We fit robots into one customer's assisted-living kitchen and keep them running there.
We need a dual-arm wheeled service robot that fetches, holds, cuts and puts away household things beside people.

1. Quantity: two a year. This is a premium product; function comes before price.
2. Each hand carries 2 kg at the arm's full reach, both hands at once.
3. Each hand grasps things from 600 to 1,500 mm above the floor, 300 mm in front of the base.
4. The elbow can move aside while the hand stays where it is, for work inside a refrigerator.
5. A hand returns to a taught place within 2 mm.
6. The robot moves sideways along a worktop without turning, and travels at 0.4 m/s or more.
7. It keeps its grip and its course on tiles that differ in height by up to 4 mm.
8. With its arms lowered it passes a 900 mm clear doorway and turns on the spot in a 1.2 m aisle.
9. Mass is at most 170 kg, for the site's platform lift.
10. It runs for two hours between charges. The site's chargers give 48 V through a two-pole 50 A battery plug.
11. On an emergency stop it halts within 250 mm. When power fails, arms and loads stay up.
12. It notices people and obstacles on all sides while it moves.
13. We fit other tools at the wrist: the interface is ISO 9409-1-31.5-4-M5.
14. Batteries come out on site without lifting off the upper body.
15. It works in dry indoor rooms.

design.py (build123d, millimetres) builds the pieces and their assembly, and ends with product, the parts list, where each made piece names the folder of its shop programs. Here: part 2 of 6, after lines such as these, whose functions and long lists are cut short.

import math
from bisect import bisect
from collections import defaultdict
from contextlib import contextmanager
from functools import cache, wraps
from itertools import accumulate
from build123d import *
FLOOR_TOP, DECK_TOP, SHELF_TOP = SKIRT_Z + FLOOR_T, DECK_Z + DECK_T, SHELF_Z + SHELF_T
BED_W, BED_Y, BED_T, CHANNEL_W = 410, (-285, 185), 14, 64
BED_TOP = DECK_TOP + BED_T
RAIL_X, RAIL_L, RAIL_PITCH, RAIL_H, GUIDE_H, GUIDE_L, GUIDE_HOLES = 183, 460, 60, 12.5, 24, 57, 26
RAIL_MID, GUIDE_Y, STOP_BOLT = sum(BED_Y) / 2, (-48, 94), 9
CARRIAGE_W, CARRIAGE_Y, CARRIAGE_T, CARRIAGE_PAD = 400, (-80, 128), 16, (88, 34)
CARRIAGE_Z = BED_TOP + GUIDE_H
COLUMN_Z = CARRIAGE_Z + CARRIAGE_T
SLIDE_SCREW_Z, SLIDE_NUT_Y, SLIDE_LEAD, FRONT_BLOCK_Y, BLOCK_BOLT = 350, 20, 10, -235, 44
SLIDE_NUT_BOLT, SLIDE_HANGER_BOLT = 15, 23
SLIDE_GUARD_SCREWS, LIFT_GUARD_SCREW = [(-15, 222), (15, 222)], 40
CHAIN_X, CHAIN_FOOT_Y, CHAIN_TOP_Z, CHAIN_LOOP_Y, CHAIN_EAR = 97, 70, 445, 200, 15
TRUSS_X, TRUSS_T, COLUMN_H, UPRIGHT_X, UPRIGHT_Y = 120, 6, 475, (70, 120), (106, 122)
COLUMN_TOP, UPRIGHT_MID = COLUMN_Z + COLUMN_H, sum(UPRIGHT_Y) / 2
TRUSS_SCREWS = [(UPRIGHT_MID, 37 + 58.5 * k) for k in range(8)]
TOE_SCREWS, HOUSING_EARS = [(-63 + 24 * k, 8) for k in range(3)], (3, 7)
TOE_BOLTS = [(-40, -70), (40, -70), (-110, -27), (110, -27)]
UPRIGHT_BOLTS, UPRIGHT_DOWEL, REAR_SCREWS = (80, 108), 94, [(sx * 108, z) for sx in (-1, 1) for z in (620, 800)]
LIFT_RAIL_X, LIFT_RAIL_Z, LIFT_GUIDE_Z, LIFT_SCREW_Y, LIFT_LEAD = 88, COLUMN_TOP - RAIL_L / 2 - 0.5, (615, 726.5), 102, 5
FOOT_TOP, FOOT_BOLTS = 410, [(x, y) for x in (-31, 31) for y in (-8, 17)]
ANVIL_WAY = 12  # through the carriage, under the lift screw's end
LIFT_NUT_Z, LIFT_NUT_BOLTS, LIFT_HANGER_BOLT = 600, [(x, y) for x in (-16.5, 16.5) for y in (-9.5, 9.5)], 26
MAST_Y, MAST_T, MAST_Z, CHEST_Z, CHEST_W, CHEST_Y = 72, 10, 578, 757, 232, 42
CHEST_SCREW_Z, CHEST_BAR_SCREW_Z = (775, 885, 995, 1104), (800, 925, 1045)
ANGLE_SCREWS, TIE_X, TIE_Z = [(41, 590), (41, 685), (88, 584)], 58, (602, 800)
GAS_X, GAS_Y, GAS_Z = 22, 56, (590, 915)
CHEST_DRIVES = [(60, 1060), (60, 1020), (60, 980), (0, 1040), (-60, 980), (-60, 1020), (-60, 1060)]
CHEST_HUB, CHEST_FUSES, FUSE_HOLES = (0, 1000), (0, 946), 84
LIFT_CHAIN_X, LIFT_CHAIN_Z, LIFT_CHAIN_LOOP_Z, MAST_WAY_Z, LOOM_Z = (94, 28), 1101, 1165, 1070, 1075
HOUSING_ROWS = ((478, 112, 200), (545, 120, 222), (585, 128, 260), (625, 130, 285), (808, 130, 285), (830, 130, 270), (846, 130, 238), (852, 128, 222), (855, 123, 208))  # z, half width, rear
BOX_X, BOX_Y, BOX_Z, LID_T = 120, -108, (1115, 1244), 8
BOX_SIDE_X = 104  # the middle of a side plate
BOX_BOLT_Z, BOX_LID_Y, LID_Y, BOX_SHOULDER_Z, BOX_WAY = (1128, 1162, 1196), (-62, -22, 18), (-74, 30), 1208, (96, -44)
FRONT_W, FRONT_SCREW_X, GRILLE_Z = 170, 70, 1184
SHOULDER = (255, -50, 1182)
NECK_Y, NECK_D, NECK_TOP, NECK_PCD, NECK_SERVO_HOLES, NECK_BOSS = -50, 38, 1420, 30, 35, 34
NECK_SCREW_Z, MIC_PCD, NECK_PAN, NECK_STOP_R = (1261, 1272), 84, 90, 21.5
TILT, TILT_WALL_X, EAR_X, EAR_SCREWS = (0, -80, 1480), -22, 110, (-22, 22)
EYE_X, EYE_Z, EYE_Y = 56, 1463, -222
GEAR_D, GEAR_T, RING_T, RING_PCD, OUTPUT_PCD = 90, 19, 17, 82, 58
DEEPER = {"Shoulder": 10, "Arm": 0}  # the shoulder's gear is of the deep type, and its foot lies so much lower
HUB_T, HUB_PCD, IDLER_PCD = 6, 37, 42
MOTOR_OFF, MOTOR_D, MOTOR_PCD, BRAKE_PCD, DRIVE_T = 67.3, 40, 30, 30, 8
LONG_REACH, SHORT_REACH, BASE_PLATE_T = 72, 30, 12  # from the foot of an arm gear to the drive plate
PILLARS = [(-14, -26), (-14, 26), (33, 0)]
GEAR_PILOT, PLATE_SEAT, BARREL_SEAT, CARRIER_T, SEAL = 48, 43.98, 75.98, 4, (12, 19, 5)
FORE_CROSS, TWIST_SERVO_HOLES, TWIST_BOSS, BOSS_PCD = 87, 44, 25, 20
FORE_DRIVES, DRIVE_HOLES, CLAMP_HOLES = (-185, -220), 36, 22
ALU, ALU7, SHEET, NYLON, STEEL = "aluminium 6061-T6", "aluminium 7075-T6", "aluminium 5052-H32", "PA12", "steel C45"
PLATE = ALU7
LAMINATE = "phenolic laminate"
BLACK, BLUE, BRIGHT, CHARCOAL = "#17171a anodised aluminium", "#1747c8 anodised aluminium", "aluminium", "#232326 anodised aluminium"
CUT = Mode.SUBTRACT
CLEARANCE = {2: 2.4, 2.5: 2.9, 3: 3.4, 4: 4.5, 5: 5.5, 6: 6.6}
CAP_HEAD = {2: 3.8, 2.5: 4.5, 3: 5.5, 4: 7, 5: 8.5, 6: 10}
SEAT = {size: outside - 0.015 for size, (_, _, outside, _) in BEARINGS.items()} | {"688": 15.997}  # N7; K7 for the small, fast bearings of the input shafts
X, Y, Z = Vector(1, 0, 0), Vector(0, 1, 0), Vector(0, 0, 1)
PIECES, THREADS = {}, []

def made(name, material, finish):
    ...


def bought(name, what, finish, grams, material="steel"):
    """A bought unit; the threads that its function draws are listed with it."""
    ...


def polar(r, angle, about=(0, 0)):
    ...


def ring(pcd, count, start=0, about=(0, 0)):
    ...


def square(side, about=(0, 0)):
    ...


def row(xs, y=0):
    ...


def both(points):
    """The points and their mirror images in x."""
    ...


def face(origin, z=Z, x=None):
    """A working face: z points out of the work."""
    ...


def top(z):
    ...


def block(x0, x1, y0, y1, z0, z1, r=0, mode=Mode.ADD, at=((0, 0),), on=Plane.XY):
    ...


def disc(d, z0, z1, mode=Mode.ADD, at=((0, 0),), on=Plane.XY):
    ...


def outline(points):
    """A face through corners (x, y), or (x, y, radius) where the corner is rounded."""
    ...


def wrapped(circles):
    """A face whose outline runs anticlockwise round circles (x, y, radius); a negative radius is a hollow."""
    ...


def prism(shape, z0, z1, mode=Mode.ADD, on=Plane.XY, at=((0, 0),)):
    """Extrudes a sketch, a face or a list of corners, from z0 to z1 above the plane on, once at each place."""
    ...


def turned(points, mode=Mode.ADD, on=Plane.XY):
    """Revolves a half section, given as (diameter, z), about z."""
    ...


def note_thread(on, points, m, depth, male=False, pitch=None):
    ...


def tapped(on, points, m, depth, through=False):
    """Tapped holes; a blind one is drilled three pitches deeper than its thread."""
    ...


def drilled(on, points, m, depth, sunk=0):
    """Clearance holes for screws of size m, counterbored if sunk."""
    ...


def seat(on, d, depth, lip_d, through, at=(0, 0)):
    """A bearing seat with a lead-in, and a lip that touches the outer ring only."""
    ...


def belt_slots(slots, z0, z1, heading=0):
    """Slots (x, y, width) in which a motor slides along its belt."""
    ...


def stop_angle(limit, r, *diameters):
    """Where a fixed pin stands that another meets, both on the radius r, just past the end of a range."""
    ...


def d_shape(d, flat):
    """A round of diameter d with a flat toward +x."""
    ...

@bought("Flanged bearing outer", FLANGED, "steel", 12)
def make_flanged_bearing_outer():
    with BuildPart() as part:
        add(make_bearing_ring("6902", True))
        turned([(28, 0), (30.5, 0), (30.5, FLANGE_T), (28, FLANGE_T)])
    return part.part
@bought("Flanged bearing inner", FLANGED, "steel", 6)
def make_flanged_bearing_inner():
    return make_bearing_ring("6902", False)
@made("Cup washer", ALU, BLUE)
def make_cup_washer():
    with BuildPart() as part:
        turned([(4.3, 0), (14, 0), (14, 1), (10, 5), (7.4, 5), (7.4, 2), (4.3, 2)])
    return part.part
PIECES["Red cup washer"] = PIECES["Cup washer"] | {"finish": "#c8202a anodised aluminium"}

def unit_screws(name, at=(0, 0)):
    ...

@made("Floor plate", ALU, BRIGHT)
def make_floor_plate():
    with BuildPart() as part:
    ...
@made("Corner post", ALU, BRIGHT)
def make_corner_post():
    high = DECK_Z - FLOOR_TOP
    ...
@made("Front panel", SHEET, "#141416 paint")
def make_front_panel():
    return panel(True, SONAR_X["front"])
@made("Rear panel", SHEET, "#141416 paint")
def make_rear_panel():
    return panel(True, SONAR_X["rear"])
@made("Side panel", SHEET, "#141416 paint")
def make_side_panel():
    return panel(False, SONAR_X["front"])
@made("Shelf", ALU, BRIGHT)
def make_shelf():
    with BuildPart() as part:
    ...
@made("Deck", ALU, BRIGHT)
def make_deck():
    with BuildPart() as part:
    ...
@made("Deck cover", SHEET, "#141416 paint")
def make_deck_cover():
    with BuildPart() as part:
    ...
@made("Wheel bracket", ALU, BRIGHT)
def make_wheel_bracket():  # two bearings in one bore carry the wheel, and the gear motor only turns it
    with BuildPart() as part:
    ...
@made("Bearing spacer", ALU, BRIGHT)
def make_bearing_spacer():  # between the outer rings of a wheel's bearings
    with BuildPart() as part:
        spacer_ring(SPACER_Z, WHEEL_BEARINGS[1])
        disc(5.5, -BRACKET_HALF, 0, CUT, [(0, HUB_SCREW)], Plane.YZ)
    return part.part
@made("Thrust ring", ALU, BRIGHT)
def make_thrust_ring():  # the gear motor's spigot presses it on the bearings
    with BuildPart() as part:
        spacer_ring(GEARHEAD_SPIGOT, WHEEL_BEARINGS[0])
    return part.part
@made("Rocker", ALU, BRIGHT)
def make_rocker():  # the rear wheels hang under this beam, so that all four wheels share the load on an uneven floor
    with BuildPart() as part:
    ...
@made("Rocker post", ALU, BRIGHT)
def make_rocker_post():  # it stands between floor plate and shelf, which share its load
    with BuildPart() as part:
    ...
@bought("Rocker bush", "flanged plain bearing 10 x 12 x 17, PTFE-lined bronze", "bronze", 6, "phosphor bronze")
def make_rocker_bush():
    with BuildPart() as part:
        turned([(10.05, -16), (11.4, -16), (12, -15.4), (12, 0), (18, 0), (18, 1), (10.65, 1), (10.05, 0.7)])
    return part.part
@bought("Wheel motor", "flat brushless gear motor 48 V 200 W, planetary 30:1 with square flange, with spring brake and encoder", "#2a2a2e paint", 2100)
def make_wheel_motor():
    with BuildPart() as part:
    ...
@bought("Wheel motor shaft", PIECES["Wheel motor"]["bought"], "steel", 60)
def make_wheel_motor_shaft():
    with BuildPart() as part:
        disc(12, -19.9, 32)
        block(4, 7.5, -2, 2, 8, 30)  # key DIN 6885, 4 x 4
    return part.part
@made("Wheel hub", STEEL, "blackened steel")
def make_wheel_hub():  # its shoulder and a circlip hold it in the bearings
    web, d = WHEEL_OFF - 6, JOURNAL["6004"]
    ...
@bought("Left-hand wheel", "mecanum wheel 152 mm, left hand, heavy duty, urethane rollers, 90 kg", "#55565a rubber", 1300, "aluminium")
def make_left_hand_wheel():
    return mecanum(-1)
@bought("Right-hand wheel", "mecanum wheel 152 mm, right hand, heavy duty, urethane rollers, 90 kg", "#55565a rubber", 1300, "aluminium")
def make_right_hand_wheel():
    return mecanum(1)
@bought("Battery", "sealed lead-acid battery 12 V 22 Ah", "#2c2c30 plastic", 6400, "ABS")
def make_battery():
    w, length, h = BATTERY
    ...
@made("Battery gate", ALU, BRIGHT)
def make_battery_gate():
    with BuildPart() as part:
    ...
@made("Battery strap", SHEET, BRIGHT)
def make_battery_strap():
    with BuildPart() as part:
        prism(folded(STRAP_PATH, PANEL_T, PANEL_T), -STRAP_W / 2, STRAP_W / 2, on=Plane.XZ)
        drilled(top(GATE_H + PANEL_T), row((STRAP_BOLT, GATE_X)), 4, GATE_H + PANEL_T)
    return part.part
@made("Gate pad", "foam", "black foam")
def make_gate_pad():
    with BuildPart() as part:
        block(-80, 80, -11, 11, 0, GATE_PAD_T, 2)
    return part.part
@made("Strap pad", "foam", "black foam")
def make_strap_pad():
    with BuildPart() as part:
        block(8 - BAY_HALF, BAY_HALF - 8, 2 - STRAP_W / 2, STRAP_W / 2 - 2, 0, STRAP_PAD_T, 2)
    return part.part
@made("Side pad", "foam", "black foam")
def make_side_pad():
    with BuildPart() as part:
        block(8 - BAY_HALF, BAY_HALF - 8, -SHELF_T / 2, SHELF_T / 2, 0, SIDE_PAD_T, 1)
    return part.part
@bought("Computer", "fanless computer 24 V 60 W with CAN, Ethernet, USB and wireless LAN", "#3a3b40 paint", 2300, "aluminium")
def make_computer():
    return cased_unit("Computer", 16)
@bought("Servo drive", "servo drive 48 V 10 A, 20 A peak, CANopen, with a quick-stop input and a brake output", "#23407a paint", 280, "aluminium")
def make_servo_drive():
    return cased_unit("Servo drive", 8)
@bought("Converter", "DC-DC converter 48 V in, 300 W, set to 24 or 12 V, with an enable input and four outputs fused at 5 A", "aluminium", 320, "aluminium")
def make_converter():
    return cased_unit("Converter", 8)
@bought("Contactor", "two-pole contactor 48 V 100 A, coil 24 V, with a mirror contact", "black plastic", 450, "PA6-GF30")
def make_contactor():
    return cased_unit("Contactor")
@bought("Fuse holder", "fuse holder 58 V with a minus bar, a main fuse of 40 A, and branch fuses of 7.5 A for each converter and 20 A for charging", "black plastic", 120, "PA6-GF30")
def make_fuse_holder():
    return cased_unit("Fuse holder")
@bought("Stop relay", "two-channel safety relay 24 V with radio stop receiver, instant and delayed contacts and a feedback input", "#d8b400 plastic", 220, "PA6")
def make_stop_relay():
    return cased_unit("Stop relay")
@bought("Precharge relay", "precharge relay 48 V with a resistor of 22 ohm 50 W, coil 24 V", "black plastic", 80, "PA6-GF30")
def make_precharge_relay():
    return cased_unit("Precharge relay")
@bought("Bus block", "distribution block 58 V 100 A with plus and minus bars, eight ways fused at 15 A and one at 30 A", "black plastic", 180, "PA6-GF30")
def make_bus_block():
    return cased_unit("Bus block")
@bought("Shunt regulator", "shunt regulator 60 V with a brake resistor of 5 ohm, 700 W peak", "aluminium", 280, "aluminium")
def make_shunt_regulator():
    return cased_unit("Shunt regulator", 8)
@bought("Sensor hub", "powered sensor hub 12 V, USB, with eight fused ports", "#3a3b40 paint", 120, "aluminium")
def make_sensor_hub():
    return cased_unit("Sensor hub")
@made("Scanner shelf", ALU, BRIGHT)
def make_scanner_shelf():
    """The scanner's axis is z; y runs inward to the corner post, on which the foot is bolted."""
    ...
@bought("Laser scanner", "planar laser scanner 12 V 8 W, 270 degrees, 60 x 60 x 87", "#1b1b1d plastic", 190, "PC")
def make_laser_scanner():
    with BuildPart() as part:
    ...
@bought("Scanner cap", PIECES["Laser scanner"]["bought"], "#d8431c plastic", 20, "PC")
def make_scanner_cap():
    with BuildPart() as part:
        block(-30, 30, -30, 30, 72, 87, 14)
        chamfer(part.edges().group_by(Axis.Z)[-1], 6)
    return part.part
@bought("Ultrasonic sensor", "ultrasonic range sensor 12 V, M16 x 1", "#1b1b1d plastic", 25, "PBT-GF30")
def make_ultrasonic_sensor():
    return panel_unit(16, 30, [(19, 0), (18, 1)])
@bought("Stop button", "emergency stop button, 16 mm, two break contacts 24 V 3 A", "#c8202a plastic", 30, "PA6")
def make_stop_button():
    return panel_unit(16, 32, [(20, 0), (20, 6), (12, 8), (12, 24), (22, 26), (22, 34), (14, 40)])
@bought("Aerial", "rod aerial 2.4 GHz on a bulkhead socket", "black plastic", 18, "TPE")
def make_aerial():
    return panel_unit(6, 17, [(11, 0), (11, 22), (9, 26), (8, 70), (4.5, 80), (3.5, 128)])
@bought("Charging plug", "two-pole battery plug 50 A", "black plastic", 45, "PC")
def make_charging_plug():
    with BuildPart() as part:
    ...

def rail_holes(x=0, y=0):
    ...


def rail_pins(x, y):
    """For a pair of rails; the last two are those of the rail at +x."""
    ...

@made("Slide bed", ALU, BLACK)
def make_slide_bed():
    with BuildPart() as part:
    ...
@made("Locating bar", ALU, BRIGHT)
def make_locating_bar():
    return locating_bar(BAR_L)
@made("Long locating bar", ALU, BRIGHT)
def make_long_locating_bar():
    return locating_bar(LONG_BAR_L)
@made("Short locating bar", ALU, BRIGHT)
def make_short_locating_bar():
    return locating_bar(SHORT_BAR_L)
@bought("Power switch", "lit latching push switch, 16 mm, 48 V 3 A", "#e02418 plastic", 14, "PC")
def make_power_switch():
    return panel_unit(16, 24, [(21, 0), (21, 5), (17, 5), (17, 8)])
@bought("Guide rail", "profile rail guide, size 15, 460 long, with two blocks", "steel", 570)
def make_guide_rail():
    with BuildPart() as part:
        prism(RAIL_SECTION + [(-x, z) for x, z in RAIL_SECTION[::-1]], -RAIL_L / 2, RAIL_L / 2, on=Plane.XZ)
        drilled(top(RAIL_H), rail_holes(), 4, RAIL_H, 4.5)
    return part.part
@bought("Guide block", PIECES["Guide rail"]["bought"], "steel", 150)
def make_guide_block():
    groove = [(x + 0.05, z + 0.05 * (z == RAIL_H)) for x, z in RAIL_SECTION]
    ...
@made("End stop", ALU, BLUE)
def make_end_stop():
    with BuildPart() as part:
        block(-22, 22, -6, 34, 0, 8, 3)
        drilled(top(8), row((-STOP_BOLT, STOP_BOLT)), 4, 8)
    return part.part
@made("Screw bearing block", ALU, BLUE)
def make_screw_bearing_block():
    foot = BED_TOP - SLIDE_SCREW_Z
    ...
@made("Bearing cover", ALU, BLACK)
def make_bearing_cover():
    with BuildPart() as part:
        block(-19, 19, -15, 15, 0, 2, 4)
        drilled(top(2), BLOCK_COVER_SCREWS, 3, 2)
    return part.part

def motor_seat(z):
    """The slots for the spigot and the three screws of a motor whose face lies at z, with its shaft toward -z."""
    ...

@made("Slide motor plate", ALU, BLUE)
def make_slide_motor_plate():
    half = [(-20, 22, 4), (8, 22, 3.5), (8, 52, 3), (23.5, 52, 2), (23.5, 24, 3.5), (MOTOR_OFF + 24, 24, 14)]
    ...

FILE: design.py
@made("Slide guard", NYLON, "#1d1d20 plastic")
def make_slide_guard():  # a hood over the slide's belt
    front, rear, high = BED_Y[1] + 12.5, SLIDE_GUARD_SCREWS[0][1] - 5.5, SLIDE_SCREW_Z - DECK_TOP + 24
    with BuildPart() as part:
        prism([(-30, 0), (30, 0), (30, high, 12), (-30, high, 12)], -rear, -front, on=Plane.XZ)
        prism([(-27.5, 0), (27.5, 0), (27.5, high - 2.5, 9.5), (-27.5, high - 2.5, 9.5)], 2.5 - rear, -front, CUT, Plane.XZ)
        block(-30, 30, rear, rear + 11, 0, 3)
        drilled(top(3), SLIDE_GUARD_SCREWS, 3, 3)
    return part.part


def ball_screw(d, lead, length):
    """Rolled ball screw with machined ends; the driven end is at z = 0."""
    grooves = [p for k in range(1, int(length / lead)) for p in ((d, k * lead - 1.2), (d - 1.8, k * lead), (d, k * lead + 1.2))]
    with BuildPart() as part:
        turned([(0, -26), (8, -26), (8, -9), (10, -9), (10, 0), (12, 0), (12, 1), (d + 0.001, 2), *grooves, (d + 0.001, length - 2), (12, length - 1), (12, length), (10, length), (10, length + 12), (0, length + 12)])
        block(3.3, 5, -4, 4, -26, -13, mode=CUT)
    return part.part


@bought("Slide screw", "ball screw 12 x 10 with flanged nut, ends machined", "steel", 360)
def make_slide_screw():
    return ball_screw(12, SLIDE_LEAD, BED_Y[1] - FRONT_BLOCK_Y)


@bought("Slide nut", PIECES["Slide screw"]["bought"], "steel", 110)
def make_slide_nut():
    with BuildPart() as part:
        block(-20, 20, -12, 12, -8, 0, 6)
        disc(22, 0, 27)
        disc(12.1, -8, 27, CUT)
        drilled(top(0), row((-SLIDE_NUT_BOLT, SLIDE_NUT_BOLT)), 4, 8)
    return part.part


@made("Slide nut hanger", ALU, BLACK)
def make_slide_nut_hanger():
    rise = CARRIAGE_Z - SLIDE_SCREW_Z
    with BuildPart() as part:
        block(-29, 29, -18, rise, 0, 14, 2)
        disc(22.1, 0, 14, CUT)
        tapped(top(14), row((-SLIDE_NUT_BOLT, SLIDE_NUT_BOLT)), 4, 14, True)
        tapped(face((0, rise, 7), Y), row((-SLIDE_HANGER_BOLT, SLIDE_HANGER_BOLT)), 5, 11)
    return part.part


@made("Carriage", ALU, BLACK)
def make_carriage():
    with BuildPart() as part:
        block(-CARRIAGE_W / 2 - 3, CARRIAGE_W / 2 + 3, *CARRIAGE_Y, 0, CARRIAGE_T, 3)
        block(-20, 20, -14, 66, 0, CARRIAGE_T, 9, CUT, row((-166, 166)))
        drilled(top(CARRIAGE_T), both([p for y in GUIDE_Y for p in square(GUIDE_HOLES, (RAIL_X, y))]), 4, CARRIAGE_T, 5)
        drilled(top(CARRIAGE_T), row((-SLIDE_HANGER_BOLT, SLIDE_HANGER_BOLT), SLIDE_NUT_Y + 7), 5, CARRIAGE_T, 5.5)
        drilled(face((0, 0, 0), -Z), both(row(UPRIGHT_BOLTS, -UPRIGHT_MID)), 6, CARRIAGE_T, 8)
        disc(3.98, 0, CARRIAGE_T, CUT, both([(UPRIGHT_DOWEL, UPRIGHT_MID)]))
        tapped(top(CARRIAGE_T), TOE_BOLTS + [(x, y + LIFT_SCREW_Y) for x, y in FOOT_BOLTS], 4, CARRIAGE_T, True)
        tapped(top(CARRIAGE_T), both([(GAS_X, GAS_Y)]), 6, CARRIAGE_T, True)
        disc(10, 0, CARRIAGE_T, CUT, both([(CHAIN_X, CHAIN_FOOT_Y)]))  # the driver's way to the chains' feet
        disc(ANVIL_WAY, 0, CARRIAGE_T, CUT, [(0, LIFT_SCREW_Y)])  # an anvil backs the lift screw here while its top bearing is pressed on
    return part.part


@made("Carriage pad", LAMINATE, "#6f7a45 plastic")
def make_carriage_pad():
    with BuildPart() as part:
        block(-26, 26, -30, 30, 0, 3, 6)
    return part.part


def chain(path_r, first, second, width):
    """A cable chain bent to a U about the origin; its legs run toward -x, the first at y = -path_r. Side bands and cross bars."""
    inner, outer = path_r - 9, path_r + 9
    band = [Edge.make_line((-first, -outer), (0, -outer)), Edge.make_three_point_arc((0, -outer), (outer, 0), (0, outer)), Edge.make_line((0, outer), (-second, outer)), Edge.make_line((-second, outer), (-second, inner)),
            Edge.make_line((-second, inner), (0, inner)), Edge.make_three_point_arc((0, inner), (inner, 0), (0, -inner)), Edge.make_line((0, -inner), (-first, -inner)), Edge.make_line((-first, -inner), (-first, -outer))]
    bends = round(math.pi * path_r / 20)
    links = [(-x, side * path_r, side * 90) for side, leg in ((-1, first), (1, second)) for x in range(10, int(leg) - 26, 20)]
    links += [(*polar(path_r, a), a) for a in (180 * (k + 0.5) / bends - 90 for k in range(bends))]
    with BuildPart() as part:
        for z in (-width / 2, width / 2 - 2.5):
            prism(Face(Wire(band)), z, z + 2.5)
        with Locations(*[Pos(x, y) * Rot(0, 0, a) * Pos(side * 7.6, 0) for x, y, a in links for side in (-1, 1)]):
            Box(1.6, 12, width - 4)
    return part.part


def chain_foot(on, width, ear=0):
    """The floor of an end bracket, between the side bands; x runs across the chain, and the screw stands at y = ear."""
    block(-width / 2, width / 2, min(-9, ear - 6), max(9, ear + 6), 0, 3, on=on)
    drilled(on.offset(3), [(0, ear)], 4, 3)


CHAIN_R = (CHAIN_TOP_Z - BED_TOP - 9) / 2


@bought("Slide chain", "plastic cable chain 18 x 44, bend radius 48, with end brackets", "#1d1d20 plastic", 130, "PA6-GF30")
def make_slide_chain():
    first, second = CHAIN_LOOP_Y - CHAIN_FOOT_Y, CHAIN_LOOP_Y - UPRIGHT_Y[1]
    with BuildPart() as part:
        add(chain(CHAIN_R, first + 9, second, 44))
        chain_foot(face((-first, -CHAIN_R - 9, 0), Y, Z), 44)
        chain_foot(face((-second, CHAIN_R, 0), X, Z), 44, -CHAIN_EAR)
    return part.part


# ---------------------------------------------------------------- column and lift
@made("Truss", PLATE, CHARCOAL)
def make_truss():
    """x runs backward, y up from the carriage."""
    windows = ([(66, 455, 3), (101, 455, 3), (73, 338, 3), (66, 338, 3)], [(94, 349, 3), (101, 349, 3), (101, 235, 3), (67, 235, 3)],
               [(54, 205, 3), (101, 205, 3), (101, 92, 3), (94, 92, 3)], [(40, 194, 3), (78, 85, 3), (14, 136, 3)],
               [(-4, 120, 3), (84, 45, 3), (-30, 86, 3)], [(-39, 69, 3), (47, 35, 3), (-60, 35, 3)])
    with BuildPart() as part:
        prism([(CARRIAGE_Y[0], 0), (126, 0), (126, COLUMN_H), (70, COLUMN_H, 4), (46, COLUMN_H - 22, 8), (46, 238, 30), (CARRIAGE_Y[0], 54, 30)], 0, TRUSS_T)
        for window in windows:
            prism(window, 0, TRUSS_T, CUT)
        drilled(top(TRUSS_T), TRUSS_SCREWS + TOE_SCREWS, 4, TRUSS_T)
    return part.part


@made("Cross bar", ALU, BLUE)
def make_cross_bar():
    half = [(TRUSS_X, CARRIAGE_Y[0]), (TRUSS_X, -5), (TRUSS_X - 18, -5, 2), (TRUSS_X - 18, CARRIAGE_Y[0] + 20, 6.5)]
    with BuildPart() as part:
        prism(half + [(-p[0], *p[1:]) for p in half[::-1]], 0, 16)
        drilled(top(16), TOE_BOLTS, 4, 16, 4.5)
        for sx in (-1, 1):
            tapped(face((sx * TRUSS_X, 0, 0), X * sx, Y * sx), [(sx * y, z) for y, z in TOE_SCREWS], 4, 10)
    return part.part


@made("Upright", ALU, BLACK)
def make_upright():
    """x outward from the robot's middle, y up from the carriage."""
    t = UPRIGHT_Y[1] - UPRIGHT_Y[0]
    with BuildPart() as part:
        block(*UPRIGHT_X, 0, COLUMN_H, 0, t)
        tapped(top(t), rail_holes(LIFT_RAIL_X, LIFT_RAIL_Z - COLUMN_Z) + [(x, z - COLUMN_Z) for x, z in REAR_SCREWS[2:] + [(CHAIN_X, CHAIN_TOP_Z + CHAIN_EAR)]], 4, t, True)
        tapped(face((UPRIGHT_X[1], 0, t / 2), X), row([z for _, z in TRUSS_SCREWS]), 4, 11)
        disc(3.98, 0, t, CUT, rail_pins(LIFT_RAIL_X, LIFT_RAIL_Z - COLUMN_Z)[2:])
        for y, out in ((0, -Y), (COLUMN_H, Y)):
            tapped(face((0, y, t / 2), out), row(UPRIGHT_BOLTS), 6, 14)
            disc(4.02, -9, 0, CUT, [(UPRIGHT_DOWEL, 0)], face((0, y, t / 2), out))  # dowels set the two rails parallel
    return part.part


@made("Lift foot", ALU, BLUE)
def make_lift_foot():
    """The screw's axis is z; x runs back to the motor."""
    legs = FOOT_TOP - COLUMN_Z
    half = [(-17, 38, 2), (26, 38, 2), (26, 24, 6.5), (MOTOR_OFF + 24, 24, 14)]
    with BuildPart() as part:
        prism(half + [(x, -y, r) for x, y, r in half[::-1]], -12, 0)
        block(-17, 26, -6, 6, -legs, -12, 2, at=[(0, -32), (0, 32)])
        seat(top(0), SEAT["6000"], 8, 22, 12)
        belt_slots([(MOTOR_OFF, 0, MOTOR_D + 1)], -4, 0)
        motor_seat(-4)
        drilled(top(0), [(y, x) for x, y in FOOT_BOLTS], 4, legs)
        for sy in (-1, 1):
            tapped(face((LIFT_GUARD_SCREW, sy * 24, -6), Y * sy), [(0, 0)], 3, 7)
    return part.part


@made("Lift guard", NYLON, "#1d1d20 plastic")
def make_lift_guard():  # a tray under the lift's belt
    front, rear, low = LIFT_GUARD_SCREW - 7, MOTOR_OFF + 24.3, COLUMN_Z - FOOT_TOP
    with BuildPart() as part:
        prism([(front, -26), (rear + 2, -26, 16), (rear + 2, 26, 16), (front, 26)], low, 0)
        prism([(front, -24), (rear, -24, 14), (rear, 24, 14), (front, 24)], low + 2, 0, CUT)
        disc(CLEARANCE[3], -26, 26, CUT, [(LIFT_GUARD_SCREW, -6)], Plane.XZ)
    return part.part


@made("Top bar", ALU, BLACK)
def make_top_bar():
    with BuildPart() as part:
        block(-TRUSS_X, TRUSS_X, MAST_Y + MAST_T + 4.5, UPRIGHT_Y[1] + 2, 0, 14, 3)
        seat(face((0, LIFT_SCREW_Y, 0), -Z), SEAT["6000"], 8.5, 22, 14)
        drilled(top(14), both(row(UPRIGHT_BOLTS, UPRIGHT_MID)), 6, 14, 6.5)
        disc(3.98, 0, 14, CUT, both([(UPRIGHT_DOWEL, UPRIGHT_MID)]))
        tapped(top(14), both([(LIFT_CHAIN_X[0] - CHAIN_EAR, LIFT_SCREW_Y)]), 4, 9)
    return part.part


@bought("Shim", "shim ring DIN 988 19 x 26, about 0.5, picked to take up the lift screw's end play", "steel", 1)
def make_shim():
    with BuildPart() as part:
        turned([(19, 0), (25.9, 0), (25.9, 0.5), (19, 0.5)])
    return part.part


@bought("Lift screw", "ball screw 16 x 5 with flanged nut, ends machined", "steel", 650)
def make_lift_screw():
    return ball_screw(16, LIFT_LEAD, COLUMN_TOP - FOOT_TOP)


@bought("Lift nut", PIECES["Lift screw"]["bought"], "steel", 190)
def make_lift_nut():
    with BuildPart() as part:
        block(-24, 24, -18, 18, -10, 0, 8)
        disc(28, 0, 32)
        disc(16.1, -10, 32, CUT)
        drilled(face((0, 0, -10), -Z), LIFT_NUT_BOLTS, 4, 10, 4.5)
    return part.part


@made("Lift nut hanger", ALU, BLACK)
def make_lift_nut_hanger():
    front = MAST_Y + MAST_T - LIFT_SCREW_Y
    with BuildPart() as part:
        block(-33, 33, front, 18, 0, 20, 2)
        disc(28.1, 0, 20, CUT)
        tapped(top(20), LIFT_NUT_BOLTS, 4, 20, True)
        tapped(face((0, front, 10), -Y), row((-LIFT_HANGER_BOLT, LIFT_HANGER_BOLT)), 6, 12)
    return part.part


def drive_screws(at=(0, 0), apart=DRIVE_HOLES):
    return [(at[0] + sx * apart / 2, at[1]) for sx in (-1, 1)]


RISER_X = 106
REAR_T, REAR_UNITS = 5, {"Computer": (0, 740), "Servo drive": (0, 580)}
REAR_SOCKET_Y = UPRIGHT_Y[1] + REAR_T + 12.5


@made("Rear plate", SHEET, BLACK)
def make_rear_plate():
    with BuildPart() as part:
        block(-118, 118, 548, 840, 0, REAR_T, 5)
        drilled(top(REAR_T), REAR_SCREWS, 4, REAR_T)
        tapped(top(REAR_T), [p for name, at in REAR_UNITS.items() for p in unit_screws(name, at)], 4, REAR_T, True)
    return part.part


def housing_body(wall):
    """The back housing's skin, or the surface that lies wall inside it and is open at the front and below."""
    front, rows, sections = 126 - 5 * bool(wall), [], []
    for k, (z, half, rear) in enumerate(HOUSING_ROWS):
        a, b = HOUSING_ROWS[max(k - 1, 0)], HOUSING_ROWS[min(k + 1, len(HOUSING_ROWS) - 1)]
        along = Vector(b[2] - a[2], b[0] - a[0]).normalized() * wall
        rows.append((z + (along.X if k else -wall), half - wall, rear - along.Y))
    for z, w, back in even(rows, 36):
        knee, r = 126 + 0.7 * (back - 126), 28 - wall
        sections.append(Pos(0, 0, z) * outline([(-w, front), (w, front), (w, knee, r), (w - 30, back, r), (30 - w, back, r), (-w, knee, r)]).outer_wire())
    return Solid.make_loft(sections)


@made("Back housing", NYLON, "#1b1e22 paint")
def make_back_housing():
    with BuildPart() as part:
        add(housing_body(0))
        add(housing_body(3), mode=CUT)
        for k in HOUSING_EARS:
            y, z = TRUSS_SCREWS[k][0], TRUSS_SCREWS[k][1] + COLUMN_Z
            for x in (TRUSS_X + TRUSS_T, -TRUSS_X - TRUSS_T - 3):
                block(y - 9, 140, z - 18, z + 18, x, x + 3, 6, on=Plane.YZ)
            block(126, 140, z - 12, z + 12, -128, 128, on=Plane.YZ)
            block(120, 150, z - 13, z + 13, -121, 121, mode=CUT, on=Plane.YZ)
            disc(CLEARANCE[4], -140, 140, CUT, [(y, z)], Plane.YZ)
        block(-12, 12, 120, 148, HOUSING_ROWS[-1][0] - 9, HOUSING_ROWS[-1][0] + 1, 5, CUT, both([(RISER_X, 0)]))  # cable notches
        with BuildSketch(Plane.YZ):
            with Locations(*[(195, 754 - 16 * k) for k in range(9)]):
                SlotOverall(64, 7, rotation=-22)
        extrude(amount=140, both=True, mode=CUT)
    return part.part


@made("Mast", ALU, BLACK)
def make_mast():
    """x across the robot, y the height as drawn."""
    half = [(108, MAST_Z, 3), (108, CHEST_Z, 2), (CHEST_W / 2, CHEST_Z, 2), (CHEST_W / 2, BOX_Z[0], 2.1), (BOX_X, BOX_Z[0], 1.5), (BOX_X, BOX_SHOULDER_Z, 1)]
    with BuildPart() as part:
        prism(half + [(-p[0], *p[1:]) for p in half[::-1]], 0, MAST_T)
        block(-16, 16, 830, 945, 0, MAST_T, 10, CUT, row((-70, 70)))
        block(-80, 80, 1135, 1188, 0, MAST_T, 12, CUT)
        block(-8, 8, -14, 14, 0, MAST_T, 7, CUT, both([(LIFT_CHAIN_X[1], MAST_WAY_Z)]))
        drilled(top(MAST_T), both([p for z in LIFT_GUIDE_Z for p in square(GUIDE_HOLES, (LIFT_RAIL_X, z))] + [(CHEST_W / 2 - 6, z) for z in CHEST_BAR_SCREW_Z]), 4, MAST_T)
        drilled(top(MAST_T), both([(BOX_SIDE_X, z) for z in BOX_BOLT_Z]), 5, MAST_T)
        drilled(top(MAST_T), both([(LIFT_HANGER_BOLT, LIFT_NUT_Z + 10)]), 6, MAST_T)
        tapped(top(MAST_T), both(ANGLE_SCREWS + [(LIFT_CHAIN_X[1] - CHAIN_EAR, LIFT_CHAIN_Z)]), 4, MAST_T, True)
        tapped(top(MAST_T), both([(TIE_X, z) for z in TIE_Z] + [(GAS_X, GAS_Z[1])]), 5, MAST_T, True)
        tapped(top(MAST_T), [p for at in CHEST_DRIVES + [CHEST_HUB] for p in drive_screws(at)] + drive_screws(CHEST_FUSES, FUSE_HOLES), 3, MAST_T, True)
    return part.part


@made("Mast angle", ALU, BLUE)
def make_mast_angle():
    with BuildPart() as part:
        prism([(35, MAST_Z, 2), (108, MAST_Z, 2), (108, MAST_Z + 12, 2), (47, MAST_Z + 12, 3), (47, 700, 2), (35, 700, 2)], 0, 12)
        drilled(top(12), ANGLE_SCREWS, 4, 12)
    return part.part


@bought("Tie rod", "tie rod 8 mm with two rod ends M5", "stainless steel", 110)
def make_tie_rod():
    span = TIE_Z[1] - TIE_Z[0]
    with BuildPart() as part:
        disc(8, 5, span - 5, on=face((0, 0, 16), Y))
        for y in (6, span - 26):
            disc(11, y, y + 20, on=face((0, 0, 16), Y))
        disc(17, 10, 22, at=[(0, 0), (0, span)])
        disc(10, 0, 10, at=[(0, 0), (0, span)])
        disc(5.1, 0, 22, CUT, [(0, 0), (0, span)])
    return part.part


@bought("Gas spring", "gas spring 8/18, stroke 290, 150 N", "#151517 paint", 230)
def make_gas_spring():
    length = GAS_Z[1] - GAS_Z[0]
    with BuildPart() as part:
        turned([(8.1, 0), (18, 0), (18, length - 12), (8, length - 10), (8, length - 4), (0, length - 4), (0, length - 18), (8.1, length - 18)])
        disc(14, GAS_Y - MAST_Y, 6, at=[(0, length)], on=Plane.XZ)
        disc(5.1, GAS_Y - MAST_Y, 6, CUT, [(0, length)], Plane.XZ)
    return part.part


@bought("Gas spring rod", PIECES["Gas spring"]["bought"], "chrome", 130)
def make_gas_spring_rod():
    with BuildPart() as part:
        turned([(0, -10), (6, -10), (6, 0), (14, 0), (14, 18), (8, 22), (8, 325), (0, 325)])
        note_thread(top(0), [(0, 0)], 6, 10, male=True)
    return part.part


@made("Chest bar", ALU, BLACK)
def make_chest_bar():
    """x runs back from the chest plate, y is the height as drawn."""
    deep = MAST_Y - CHEST_Y
    with BuildPart() as part:
        block(0, deep, CHEST_Z, BOX_Z[0], 0, 12)
        disc(20, 0, 12, CUT, [(deep / 2, LOOM_Z)])
        tapped(face((0, 0, 6), -X), row(CHEST_SCREW_Z), 4, 9)
        tapped(face((deep, 0, 6), X), row(CHEST_BAR_SCREW_Z), 4, 12)
    return part.part


@made("Chest plate", LAMINATE, "#232326 plastic")
def make_chest_plate():
    with BuildPart() as part:
        block(-CHEST_W / 2, CHEST_W / 2, CHEST_Z, BOX_Z[0], 0, 3, 3)
        drilled(top(3), both([(CHEST_W / 2 - 6, z) for z in CHEST_SCREW_Z]), 4, 3)
    return part.part


def small_board():
    with BuildPart() as part:
        block(-22, 22, -15, 15, 0, 4, 2)
        block(-12, 12, -13, 3, 4, 9)
        block(-13, 13, 6, 14, 4, 12)
        block(-11, 11, 8, 12, 6, 12, mode=CUT)
        drilled(top(4), drive_screws(), 3, 4)
    return part.part


@bought("Joint drive", "miniature servo drive board 48 V 5 A, 15 A peak, CANopen, with a quick-stop input and a brake output", "#1d6b3a plastic", 30, "FR4")
def make_joint_drive():
    return small_board()


@bought("Hand converter", "DC-DC converter board, 48 V in, 12 V 3 A out, with its own fuse", "#1d6b3a plastic", 30, "FR4")
def make_hand_converter():
    return small_board()


@bought("USB hub", "powered USB 3 hub board, 12 V in, seven ports with 5 V 0.9 A each, and 12 V passed on", "#1d6b3a plastic", 30, "FR4")
def make_usb_hub():
    return small_board()


@bought("Fuse board", "fuse board 58 V 30 A, eight ways fused at 10 A and two at 3 A", "#1d6b3a plastic", 50, "FR4")
def make_fuse_board():
    with BuildPart() as part:
        block(-46, 46, -11, 11, 0, 4, 2)
        block(-37, 37, -10, -3, 4, 10)
        block(-37, 37, 0, 8, 4, 12)
        block(-2.5, 2.5, 2, 6, 6, 12, mode=CUT, at=row([6 * (k - 5.5) for k in range(12)]))
        drilled(top(4), drive_screws(apart=FUSE_HOLES), 3, 4)
    return part.part


DRIVE_COVER_H = 12


@made("Drive cover", "resin", "clear")
def make_drive_cover():
    """It shuts a drive board in, and is held by the board's screws; only the socket is open, which its plug fills."""
    with BuildPart() as part:
        block(-24.3, 24.3, -17.2, 17.2, 0, DRIVE_COVER_H, 4)
        fillet(part.edges().group_by(Axis.Z)[-1], 1.5)
        block(-22.4, 22.4, -15.4, 15.4, 0, DRIVE_COVER_H - 2, 2.2, CUT)
        disc(7.5, 4, DRIVE_COVER_H - 2, at=drive_screws())
        block(-13.3, 13.3, 5.7, 14.3, 0, DRIVE_COVER_H, mode=CUT)
        drilled(top(DRIVE_COVER_H), drive_screws(), 3, DRIVE_COVER_H)
    return part.part


LIFT_CHAIN_R, LIFT_CHAIN_POST = (LIFT_CHAIN_X[0] - LIFT_CHAIN_X[1]) / 2, LIFT_SCREW_Y - MAST_Y - MAST_T


LIFT_CHAIN = "plastic cable chain 18 x 30, bend radius 33, with end brackets"


@bought("Right lift chain", LIFT_CHAIN + ", right hand", "#1d1d20 plastic", 130, "PA6-GF30")
def make_right_lift_chain():
    first, second = LIFT_CHAIN_LOOP_Z - COLUMN_TOP - 14, LIFT_CHAIN_LOOP_Z - LIFT_CHAIN_Z
    with BuildPart() as part:
        add(chain(LIFT_CHAIN_R, first, second + 9, 30))
        chain_foot(face((-first, -LIFT_CHAIN_R, 0), X, Z), 30, -CHAIN_EAR)
        block(-9, 9, -9, 9, -LIFT_CHAIN_POST, -14, at=[(-second, LIFT_CHAIN_R)])
        block(-9, 9, 9, CHAIN_EAR + 6, -LIFT_CHAIN_POST, 3 - LIFT_CHAIN_POST, at=[(-second, LIFT_CHAIN_R)])
        drilled(top(3 - LIFT_CHAIN_POST), [(-second, LIFT_CHAIN_R + CHAIN_EAR)], 4, 3)
    return part.part


@bought("Left lift chain", LIFT_CHAIN + ", left hand", "#1d1d20 plastic", 130, "PA6-GF30")
def make_left_lift_chain():
    with BuildPart() as part:
        add(mirror(make_right_lift_chain(), Plane.XY, mode=Mode.PRIVATE))
    return part.part


# ---------------------------------------------------------------- shoulder box
RING_ANGLES = {"Shoulder": range(0, 360, 30), "Arm": range(30, 360, 60)}


def ring_screws(angles):
    return [polar(RING_PCD / 2, a) for a in angles]


def gear_foot(kind, reach_t):
    """What a gear needs of the plate under it, whose face is z = 0: its bolt circle, the seat of the carrier that centres it, and three reamed holes for the pillars behind."""
    disc(PLATE_SEAT, -reach_t, 0, CUT)
    tapped(top(0), ring_screws(RING_ANGLES[kind]), 3, reach_t, True)
    disc(7.98, -reach_t, 0, CUT, PILLARS)


def box_side_edges():
    return LID_Y[0] - SHOULDER[1], MAST_Y - SHOULDER[1], BOX_Z[0] - SHOULDER[2], BOX_Z[1] - SHOULDER[2]

@made("Box side", ALU, BLACK)
def make_box_side():
    """The shoulder's pitch axis is z; x runs backward, y up."""
    front, rear, low, high = box_side_edges()
    with BuildPart() as part:
        knee, nose = BOX_SHOULDER_Z - SHOULDER[2], -GEAR_D / 2 - 3
        prism([(front, low), (rear, low), (rear, knee), (LID_Y[1] - SHOULDER[1], high), (front, high), (nose, 20, 10), (nose, -20, 10)], -BASE_PLATE_T, 0)
        gear_foot("Shoulder", BASE_PLATE_T)
        disc(MOTOR_D + 4, -BASE_PLATE_T, 0, CUT, [(MOTOR_OFF, 0)])
        disc(20, -BASE_PLATE_T, 0, CUT, [BOX_WAY])
        for y, out in ((low, -Y), (high, Y)):
            tapped(face((0, y, -BASE_PLATE_T / 2), out), row([v - SHOULDER[1] for v in BOX_LID_Y]), 4, 10)
        tapped(face((rear, 0, -BASE_PLATE_T / 2), X), row([z - SHOULDER[2] for z in BOX_BOLT_Z]), 5, 12)
    return part.part


def lid_screws():
    return both([(BOX_SIDE_X, y) for y in BOX_LID_Y])


def lid_blank(rear):
    half = [(FRONT_W / 2, BOX_Y, 2), (BOX_X, LID_Y[0] - 2, 4), (BOX_X, rear, 3)]
    prism(half + [(-x, y, r) for x, y, r in half[::-1]], 0, LID_T)


MIC_SCREWS, LID_WAY_Y = [(0, NECK_Y - 36), (0, NECK_Y + 36)], 14
NECK_STOPS = both([polar(NECK_STOP_R, stop_angle(NECK_PAN, NECK_STOP_R, 4, CAP_HEAD[3]) - 90, (0, NECK_Y))])  # the head of the post's lower screw meets these pins


@made("Box lid", ALU, BLACK)
def make_box_lid():
    with BuildPart() as part:
        lid_blank(LID_Y[1])
        disc(31, 0, LID_T, CUT, [(0, NECK_Y)])
        disc(20, 0, LID_T, CUT, [(0, LID_WAY_Y)])
        disc(3.98, 0, LID_T, CUT, NECK_STOPS)
        disc(4.2, 0, LID_T, CUT, ring(MIC_PCD, 12, 15, (0, NECK_Y)))  # microphones
        drilled(top(LID_T), lid_screws(), 4, LID_T)
        tapped(top(LID_T), square(NECK_SERVO_HOLES, (0, NECK_Y)) + MIC_SCREWS, 3, LID_T, True)
        tapped(face((0, BOX_Y, LID_T / 2), -Y), row((-FRONT_SCREW_X, FRONT_SCREW_X)), 3, 8)
    return part.part


@made("Box floor", ALU, BLACK)
def make_box_floor():
    with BuildPart() as part:
        lid_blank(CHEST_Y - 6)
        block(-70, 70, -70, 15, 0, LID_T, 12, CUT)
        drilled(top(LID_T), lid_screws(), 4, LID_T)
        tapped(face((0, BOX_Y, LID_T / 2), -Y), row((-FRONT_SCREW_X, FRONT_SCREW_X)), 3, 8)
    return part.part


FRONT_SCREWS = both([(FRONT_SCREW_X, BOX_Z[0] - LID_T / 2), (FRONT_SCREW_X, BOX_Z[1] + LID_T / 2)])
SPEAKER_SCREWS = row((-36, 36), GRILLE_Z)


@made("Box front", NYLON, "#26262b paint")
def make_box_front():
    """y and z as drawn: a shallow roof with its ridge across the chest, and a grille of ring slots."""
    low, high = BOX_Z[0] - LID_T, BOX_Z[1] + LID_T
    with BuildPart() as part:
        prism([(BOX_Y, low), (BOX_Y, high), (BOX_Y - 3, high), (BOX_Y - 3, high - 9), (BOX_Y - 15, 1203, 4), (BOX_Y - 3, low + 9), (BOX_Y - 3, low)], -FRONT_W / 2, FRONT_W / 2, on=Plane.YZ)
        prism([(BOX_Y + 1, low + 12), (BOX_Y + 1, high - 12), (BOX_Y - 1, high - 14), (BOX_Y - 12, 1203), (BOX_Y - 1, low + 20)], 3 - FRONT_W / 2, FRONT_W / 2 - 3, CUT, Plane.YZ)
        disc(9, -BOX_Y, 10.5 - BOX_Y, at=SPEAKER_SCREWS, on=Plane.XZ)
        disc(2.3, -BOX_Y, 8.5 - BOX_Y, CUT, SPEAKER_SCREWS, Plane.XZ)
        with BuildSketch(Plane.XZ.offset(-BOX_Y)):
            with Locations((0, GRILLE_Z)):
                for r in (29, 22, 15, 8):
                    Circle(r)
                    Circle(r - 3.5, mode=CUT)
                for turn in (45, -45):
                    Rectangle(64, 3, rotation=turn, mode=CUT)
        extrude(amount=20, mode=CUT)
        drilled(Plane.XZ.offset(3 - BOX_Y), FRONT_SCREWS, 3, 3)
    return part.part


@bought("Speaker", "loudspeaker 58 mm, 5 W, with amplifier 12 V", "#202022 paint", 90)
def make_speaker():
    with BuildPart() as part:
        prism(wrapped([(36, 0, 5), (0, 0, 30), (-36, 0, 5), (0, 0, 30)]), 0, 2)
        turned([(0, 2), (54, 2), (32, 12), (32, 20), (0, 20)])
        turned([(0, 0), (50, 0), (16, 8), (0, 6)], CUT)
        disc(3.2, 0, 2, CUT, row((-36, 36)))
    return part.part


@bought("Microphone array", "ring of twelve microphones with USB interface, 5 V", "#1d6b3a plastic", 25, "FR4")
def make_microphone_array():
    with BuildPart() as part:
        disc(MIC_PCD + 10, -2, 0)
        disc(63, -2, 0, CUT)
        disc(4, 0, 3, at=ring(MIC_PCD, 12, 15))
        drilled(top(0), [(x, y - NECK_Y) for x, y in MIC_SCREWS], 3, 2)
    return part.part


# ---------------------------------------------------------------- neck and head
def servo_case(side, holes, m, length, brake=0):
    """A flanged strain-wave servo; its foot is z = 0 and its output points to +z."""
    with BuildPart() as part:
        block(-side / 2, side / 2, -side / 2, side / 2, -6, 0, 4)
        turned([(0, -length), (side - 14, -length), (side - 14, 8 - length), (side - 4, 8 - length), (side - 4, -6), (0, -6)])
        if brake:
            disc(24, -length - brake, -length)
        disc(30.1, -10, 0, CUT)
        drilled(top(0), square(holes), m, 6)
    return part.part


@bought("Neck servo", "servo actuator 48 V 20 W, strain wave 100:1, with absolute encoder and two ball bearings", "#202024 paint", 260)
def make_neck_servo():
    return servo_case(44, NECK_SERVO_HOLES, 3, 40)


@bought("Neck servo output", PIECES["Neck servo"]["bought"], "aluminium", 70)
def make_neck_servo_output():
    with BuildPart() as part:
        disc(30, -9.95, NECK_BOSS)
        tapped(top(NECK_BOSS), ring(BOSS_PCD, 4, 45), 3, 7)
        tapped(face((15, 0, 0), X, Z), row([z - BOX_Z[1] for z in NECK_SCREW_Z]), 3, 7)
    return part.part


NECK_FOOT, NECK_WAY, NECK_SLOT = BOX_Z[1] + LID_T + 1, 20, (90, 80, 16)  # the way and the slot (middle, length and width) let a USB plug pass


@made("Neck post", ALU, BRIGHT)
def make_neck_post():
    """x is the front."""
    length = NECK_TOP - NECK_FOOT
    with BuildPart() as part:
        turned([(31, 0), (NECK_D, 0), (NECK_D, length), (NECK_WAY, length), (NECK_WAY, length - 12), (26, length - 12), (26, BOX_Z[1] + NECK_BOSS - NECK_FOOT), (30.03, BOX_Z[1] + NECK_BOSS - NECK_FOOT), (30.03, 0.5)])
        with BuildSketch(Plane.YZ):
            with Locations((0, NECK_SLOT[0])):
                SlotOverall(*NECK_SLOT[1:], rotation=90)
        extrude(amount=NECK_D, both=True, mode=CUT)
        drilled(face((NECK_D / 2, 0, 0), X, Z), row([z - NECK_FOOT for z in NECK_SCREW_Z]), 3, 6)
        tapped(top(length), ring(NECK_PCD, 4, 45), 3, 9)
    return part.part


TILT_FOOT_Y, TILT_FOOT_T = (-100, -76), 8


@made("Neck plate", ALU, BLACK)
def make_neck_plate():
    with BuildPart() as part:
        block(-24, 19, -107, NECK_Y + 19, 0, TILT_FOOT_T, 6)
        disc(NECK_WAY, 0, TILT_FOOT_T, CUT, [(0, NECK_Y)])
        drilled(top(TILT_FOOT_T), ring(NECK_PCD, 4, 45, (0, NECK_Y)), 3, TILT_FOOT_T)
        drilled(top(TILT_FOOT_T), [(TILT_WALL_X + 4, y) for y in TILT_FOOT_Y], 4, TILT_FOOT_T)
    return part.part


TILT_DRIVE = (22, 56)


@made("Tilt wall", ALU, BLACK)
def make_tilt_wall():
    """The tilt axis is z; x runs backward, y up."""
    foot = NECK_TOP + TILT_FOOT_T - TILT[2]
    with BuildPart() as part:
        prism([(-26, foot), (10, foot), (24, -24, 6), (24, 26, 6), (46, 38, 4), (46, 74, 4), (-2, 74, 4), (-2, 38, 6), (-24, 24, 6)], 0, 8)
        disc(31, 0, 8, CUT)
        tapped(top(8), square(NECK_SERVO_HOLES) + drive_screws(TILT_DRIVE), 3, 8, True)
        tapped(face((0, foot, 4), -Y), row([y - TILT[1] for y in TILT_FOOT_Y]), 4, 10)
    return part.part


TILT_ARM_X, TILT_ARM_SCREWS = TILT_WALL_X + NECK_BOSS, (-45, -75)


@made("Tilt arm", ALU, BLACK)
def make_tilt_arm():
    with BuildPart() as part:
        prism(wrapped([(0, 0, 18), (TILT_ARM_SCREWS[1], 0, 8)]), 0, 6)
        drilled(top(6), ring(BOSS_PCD, 4, 45), 3, 6)
        drilled(top(6), row(TILT_ARM_SCREWS), 4, 6)
    return part.part


CAMERA_SCREWS, DEPTH_Y, DEPTH_Z, DEPTH_SCREWS = [(0, 10), (0, 24)], -208, 1510, (-12, 12)


@made("Camera bar", ALU, BLACK)
def make_camera_bar():
    arm, y = TILT_ARM_X + 6, TILT[1]
    outer = [(EAR_X, y + 28, 2), (EAR_X, y - 30, 2), (100, y - 50, 10), (90, -175, 20), (66, EYE_Y + 4.5, 6)]
    inner = [(-EAR_X + 16, y + 28, 2), (-EAR_X + 16, y - 28, 8), (-70, -170, 12), (arm, -170, 4), (arm, y - 34, 2), (EAR_X - 16, y - 34, 8), (EAR_X - 16, y + 28, 2)]
    with BuildPart() as part:
        prism(outer + [(-p[0], *p[1:]) for p in outer[::-1]] + inner, -4, 4)
        prism([(arm + 18, y - 46, 7), (86, y - 46, 7), (76, -170, 7), (arm + 18, -170, 7)], -4, 4, CUT)
        drilled(top(4), [(sx * EYE_X, EYE_Y + v) for sx in (-1, 1) for _, v in CAMERA_SCREWS] + row(DEPTH_SCREWS, DEPTH_Y), 3, 8)
        tapped(face((arm, y, 0), -X), row(TILT_ARM_SCREWS), 4, 12)
        for sx in (-1, 1):
            tapped(face((sx * EAR_X, y, 0), X * sx), row(EAR_SCREWS), 3, 10)
    return part.part


@bought("Camera", "colour camera 12 V 2 W with lens, 29 x 26", "#1a1a1c paint", 70, "aluminium")
def make_camera():
    rise = TILT[2] - 4 - EYE_Z
    with BuildPart() as part:
        block(-14.5, 14.5, 4, 34, -rise, rise, 2)
        turned([(0, -4), (22, -4), (22, 4), (18, 4), (16, 2), (0, 3)], on=Plane.XZ)
        tapped(top(rise), CAMERA_SCREWS, 3, 6)
    return part.part


@bought("Depth sensor", "infrared depth camera 12 V 5 W", "#1a1a1c paint", 120, "aluminium")
def make_depth_sensor():  # it looks through a pane in the brow
    rise = DEPTH_Z - TILT[2] - 4
    with BuildPart() as part:
        block(-18, 18, -50, 10, 0, rise + 12, 3)
        disc(16, 50, 56, at=[(0, rise)], on=Plane.XZ)
        tapped(face((0, 0, 0), -Z), row(DEPTH_SCREWS), 3, 6)
    return part.part


def section(x, y0, y1, z0, z1, above, below, mid):
    """The outline across X at x: y0 to y1 wide at height mid, z0 to z1 high; above and below say how full each half is (2 is an ellipse)."""
    y, half, edges = (y0 + y1) / 2, (y1 - y0) / 2, []
    for high, power in ((z1 - mid, above), (z0 - mid, below)):
        turns = [k * math.pi / 400 for k in range(401)]
        fine = [Vector(x, y + half * math.copysign(abs(math.cos(t)) ** (2 / power), math.cos(t)), mid + high * (abs(math.sin(t)) ** (2 / power) if 0 < k < 400 else 0)) for k, t in enumerate(turns)]
        run = [0, *accumulate((b - a).length for a, b in zip(fine, fine[1:]))]
        spots = [(bisect(run, s := run[-1] * k / 12) - 1, s) for k in range(1, 12)]
        points = [fine[0], *(fine[i] + (fine[i + 1] - fine[i]) * ((s - run[i]) / (run[i + 1] - run[i])) for i, s in spots), fine[-1]]
        edges.append(Edge.make_spline(points, [Vector(0, 0, way * high).normalized() * (run[-1] / 12) for way in (1, -1)], parameters=list(range(13)), scale=False))
    return Wire(edges)


def even(rows, count=30):
    """Rows at even steps, on curves that pass through the given ones and never overshoot them."""
    steps = [math.hypot(b[0] - a[0], max(abs(v - u) for u, v in zip(a[1:5], b[1:5]))) for a, b in zip(rows, rows[1:])]
    rates = [[(v - u) / h for u, v in zip(a, b)] for a, b, h in zip(rows, rows[1:], steps)]
    slopes = [rates[0], *([2 * p * q / (p + q) if p * q > 0 else 0 for p, q in zip(a, b)] for a, b in zip(rates, rates[1:])), rates[-1]]
    out = []
    for i in range(count):
        s, k = i * sum(steps) / (count - 1), 0
        while k < len(steps) - 1 and s > steps[k]:
            s, k = s - steps[k], k + 1
        t, h = s / steps[k], steps[k]
        out.append([(1 + 2 * t) * (1 - t) ** 2 * a + t * (1 - t) ** 2 * h * p + t * t * (3 - 2 * t) * b + t * t * (t - 1) * h * q for a, b, p, q in zip(rows[k], rows[k + 1], slopes[k], slopes[k + 1])])
    return out


# The head from chin to crown: z, half width, front, rear, fullness behind and in front, y of the widest line
HEAD_ROWS = ((1330, 42, -204, -120, 2.4, 2.4, -160), (1350, 54, -222, -100, 2.6, 2.4, -156), (1385, 76, -250, -60, 3, 2.3, -145), (1415, 106, -266, 10, 5, 2.2, -125), (1440, 117, -272, 60, 8, 2.2, -115),
             (1480, 119, -275, 70, 8, 2.2, -112), (1520, 118, -273, 60, 8, 2.2, -115), (1542, 105, -269, 20, 6, 2.2, -125), (1565, 78, -261, -30, 4, 2.2, -145), (1585, 42, -247, -80, 3, 2.2, -165))
# Its edge seen from the side: y, z and the corner's radius
HEAD_EDGE = [(-300, 1356), (-206, 1354, 10), (-190, 1340, 4), (-164, 1420, 40), (-66, 1423, 50), (-28, 1450, 20), (14, 1452, 6), (10, 1516, 6), (-32, 1517, 16), (-66, 1537, 40), (-198, 1530, 50), (-236, 1578, 20), (-300, 1578)]
HEAD_WALL, VISOR_T = 4.5, 2
# Half of the visor's edge on the skin, and the point in the head toward which its seam is cut
VISOR = [(0, -275, 1493), (40, -268, 1494), (80, -239, 1499), (102, -204, 1501), (112, -176, 1492), (113, -170, 1479), (107, -191, 1465), (92, -221, 1446), (66, -247, 1428), (44, -260, 1424), (20, -268, 1429), (0, -270, 1431)]
VISOR_FOCUS = Vector(0, -40, 1475)


@cache
def head_body(wall):
    """The head's skin, or the surface that lies wall inside it."""
    rows = []
    for k, (z, half, front, rear, behind, before, mid) in enumerate(HEAD_ROWS):
        a, b = HEAD_ROWS[max(k - 1, 0)], HEAD_ROWS[min(k + 1, len(HEAD_ROWS) - 1)]
        side, face_in = (wall * math.hypot(1, (b[i] - a[i]) / (b[0] - a[0])) for i in (1, 2))
        rows.append((z, side - half, half - side, front + face_in, rear - wall, behind, before, mid))
    return Solid.make_loft([Plane((0, 0, 0), x_dir=Z, z_dir=Y) * section(*r) for r in even(rows, 20)])


def head_edge(wall):
    edge = outline(HEAD_EDGE).outer_wire()
    return Solid.extrude(Plane.YZ.offset(-130) * Face(edge.offset_2d(-wall) if wall else edge), X * 260)


def visor_outline(grow):
    """A cone through the visor's edge; it meets the skin steeply, so that the seam leaves no feather edge."""
    rays = [Vector(x + 1.5 * grow * (x > 90), y, z + math.copysign(grow, z - VISOR_FOCUS.Z)) - VISOR_FOCUS for x, y, z in VISOR]
    rays += [Vector(-r.X, r.Y, r.Z) for r in rays[-2:0:-1]]
    return Solid.make_loft([Wire([Edge.make_spline([VISOR_FOCUS + r * (ahead / -r.Y) for r in rays], periodic=True)]) for ahead in (100, 260)], ruled=True)


def eye(sx, grow):
    """The funnel round a lens, which opens forward."""
    rings = [(EYE_X, EYE_Y + (2 if grow else 3), 12.5), (EYE_X, EYE_Y - 14, 23), (EYE_X - 8, EYE_Y - 60, 31)]
    return Solid.make_loft([Wire.make_circle(r + grow, Plane((sx * x, y, EYE_Z), x_dir=Z, z_dir=Y)) for x, y, r in rings], ruled=True)


def pane_outline(grow):
    """The depth sensor's window, swept back through the face."""
    return Solid.extrude(Plane.XZ.offset(300) * outline([(sx * (16 + grow), DEPTH_Z + sz * (12 + grow), 6 + grow) for sx, sz in ((-1, -1), (1, -1), (1, 1), (-1, 1))]), Y * 50)


EAR_D, EAR_SEAT = 88, 6


@made("Head shell", NYLON, "#0d0d0f paint")
def make_head_shell():
    """x, y and z as drawn."""
    with BuildPart() as part:
        add(head_body(0) & head_edge(0))
        add(head_body(HEAD_WALL) & head_edge(3), mode=CUT)
        add(visor_outline(0.2) - head_body(VISOR_T + 0.1), mode=CUT)
        add(pane_outline(0.2) - head_body(VISOR_T + 0.1), mode=CUT)
        add(pane_outline(-2), mode=CUT)
        for sx in (-1, 1):
            add(eye(sx, 2.6), mode=CUT)
            ear = face((sx * EAR_X, TILT[1], TILT[2]), X * sx)
            disc(EAR_D + 6, 0, EAR_SEAT, on=ear)
            disc(EAR_D + 0.6, EAR_SEAT, 20, CUT, on=ear)
            drilled(ear.offset(EAR_SEAT), row(EAR_SCREWS), 3, EAR_SEAT)
        block(-EAR_X, EAR_X, TILT[1] - 26, 30, TILT[2] - 6, TILT[2] + 6, mode=CUT)
        block(-92, 92, -165, 60, 1390, 1600, 40, CUT)
        block(-36, 36, -204, -100, 1300, 1430, 8, CUT)
    return part.part


@made("Visor", NYLON, "#8f918c paint")
def make_visor():
    with BuildPart() as part:
        add((head_body(0) & visor_outline(0)) - head_body(VISOR_T))
        for sx in (-1, 1):
            add(eye(sx, 2.2) & head_body(1))
            add(eye(sx, 0), mode=CUT)
    return part.part


@made("Sensor pane", "resin", "#0d0d0f paint")
def make_sensor_pane():  # clear, under a black lacquer that passes infrared
    with BuildPart() as part:
        add((head_body(0) & pane_outline(0)) - head_body(VISOR_T))
    return part.part


@made("Ear ring", NYLON, "#c9d2d8 paint")
def make_ear_ring():
    with BuildPart() as part:
        turned([(66.4, 0), (EAR_D, 0), (EAR_D, 3.5), (EAR_D - 3, 5), (78, 5), (74.4, 4), (74.4, 2), (66.4, 2)])
    return part.part


@made("Ear", NYLON, "#4a4d52 paint")
def make_ear():
    with BuildPart() as part:
        turned([(0, 0), (66, 0), (66, 2), (74, 2), (74, 4), (0, 4)])
        drilled(top(4), row(EAR_SCREWS), 3, 4)
    return part.part


# ---------------------------------------------------------------- the parts that all large joints share
def ring_top(kind):
    return RING_T - DEEPER[kind] / 2


def gear_ring(kind):
    """Outer bearing ring and flexspline; the output face is z = GEAR_T."""
    foot, high = -DEEPER[kind], ring_top(kind)
    with BuildPart() as part:
        turned([(GEAR_PILOT, foot + 0.3), (GEAR_PILOT + 0.6, foot), (GEAR_D, foot), (GEAR_D, high - 0.5), (GEAR_D - 1, high), (68.1, high), (68.1, foot + 2), (49.6, foot + 2), (49.6, 16), (GEAR_PILOT, 16)])
        drilled(top(high), ring(RING_PCD, 12), 3, high - foot)
    return part.part


def gear_output(kind):
    """Inner bearing ring and circular spline."""
    with BuildPart() as part:
        turned([(50, 2.1 - DEEPER[kind]), (68, 2.1 - DEEPER[kind]), (68, GEAR_T), (50, GEAR_T)])
        tapped(top(GEAR_T), ring(OUTPUT_PCD, 12, 15), 3, 7)
    return part.part


GENERATOR_Z = (4, 15)


def wave_generator():
    low, high = GENERATOR_Z
    with BuildPart() as part:
        turned([(0, low), (18, low), (18, 8), (38, 8), (38, 6), (47.9, 6), (47.9, high), (38, high), (38, 13), (18, 13), (18, high), (0, high)])
        prism(d_shape(10, 4.3), low, high, CUT)
    return part.part


GEARS = {"Shoulder": (120, 57, 110), "Arm": (100, 28, 57)}  # ratio; the joint's rated and peak torque, the lesser of gear and motor
SHOULDER_GEAR, ARM_GEAR = (f"strain wave gear unit, size 20, {build} type, {GEARS[kind][0]}:1, with sealed crossed-roller bearing and a centring bore of 48 H7" for kind, build in (("Shoulder", "deep"), ("Arm", "flat")))


@bought("Shoulder gear ring", SHOULDER_GEAR, "stainless steel", 370)
def make_shoulder_gear_ring():
    return gear_ring("Shoulder")


@bought("Shoulder gear output", SHOULDER_GEAR, "steel", 260)
def make_shoulder_gear_output():
    return gear_output("Shoulder")


@bought("Shoulder wave generator", SHOULDER_GEAR, "steel", 60)
def make_shoulder_wave_generator():
    return wave_generator()


@bought("Arm gear ring", ARM_GEAR, "stainless steel", 290)
def make_arm_gear_ring():
    return gear_ring("Arm")


@bought("Arm gear output", ARM_GEAR, "steel", 170)
def make_arm_gear_output():
    return gear_output("Arm")


@bought("Arm wave generator", ARM_GEAR, "steel", 60)
def make_arm_wave_generator():
    return wave_generator()


DOWELS = ring(HUB_PCD, 2, 90)
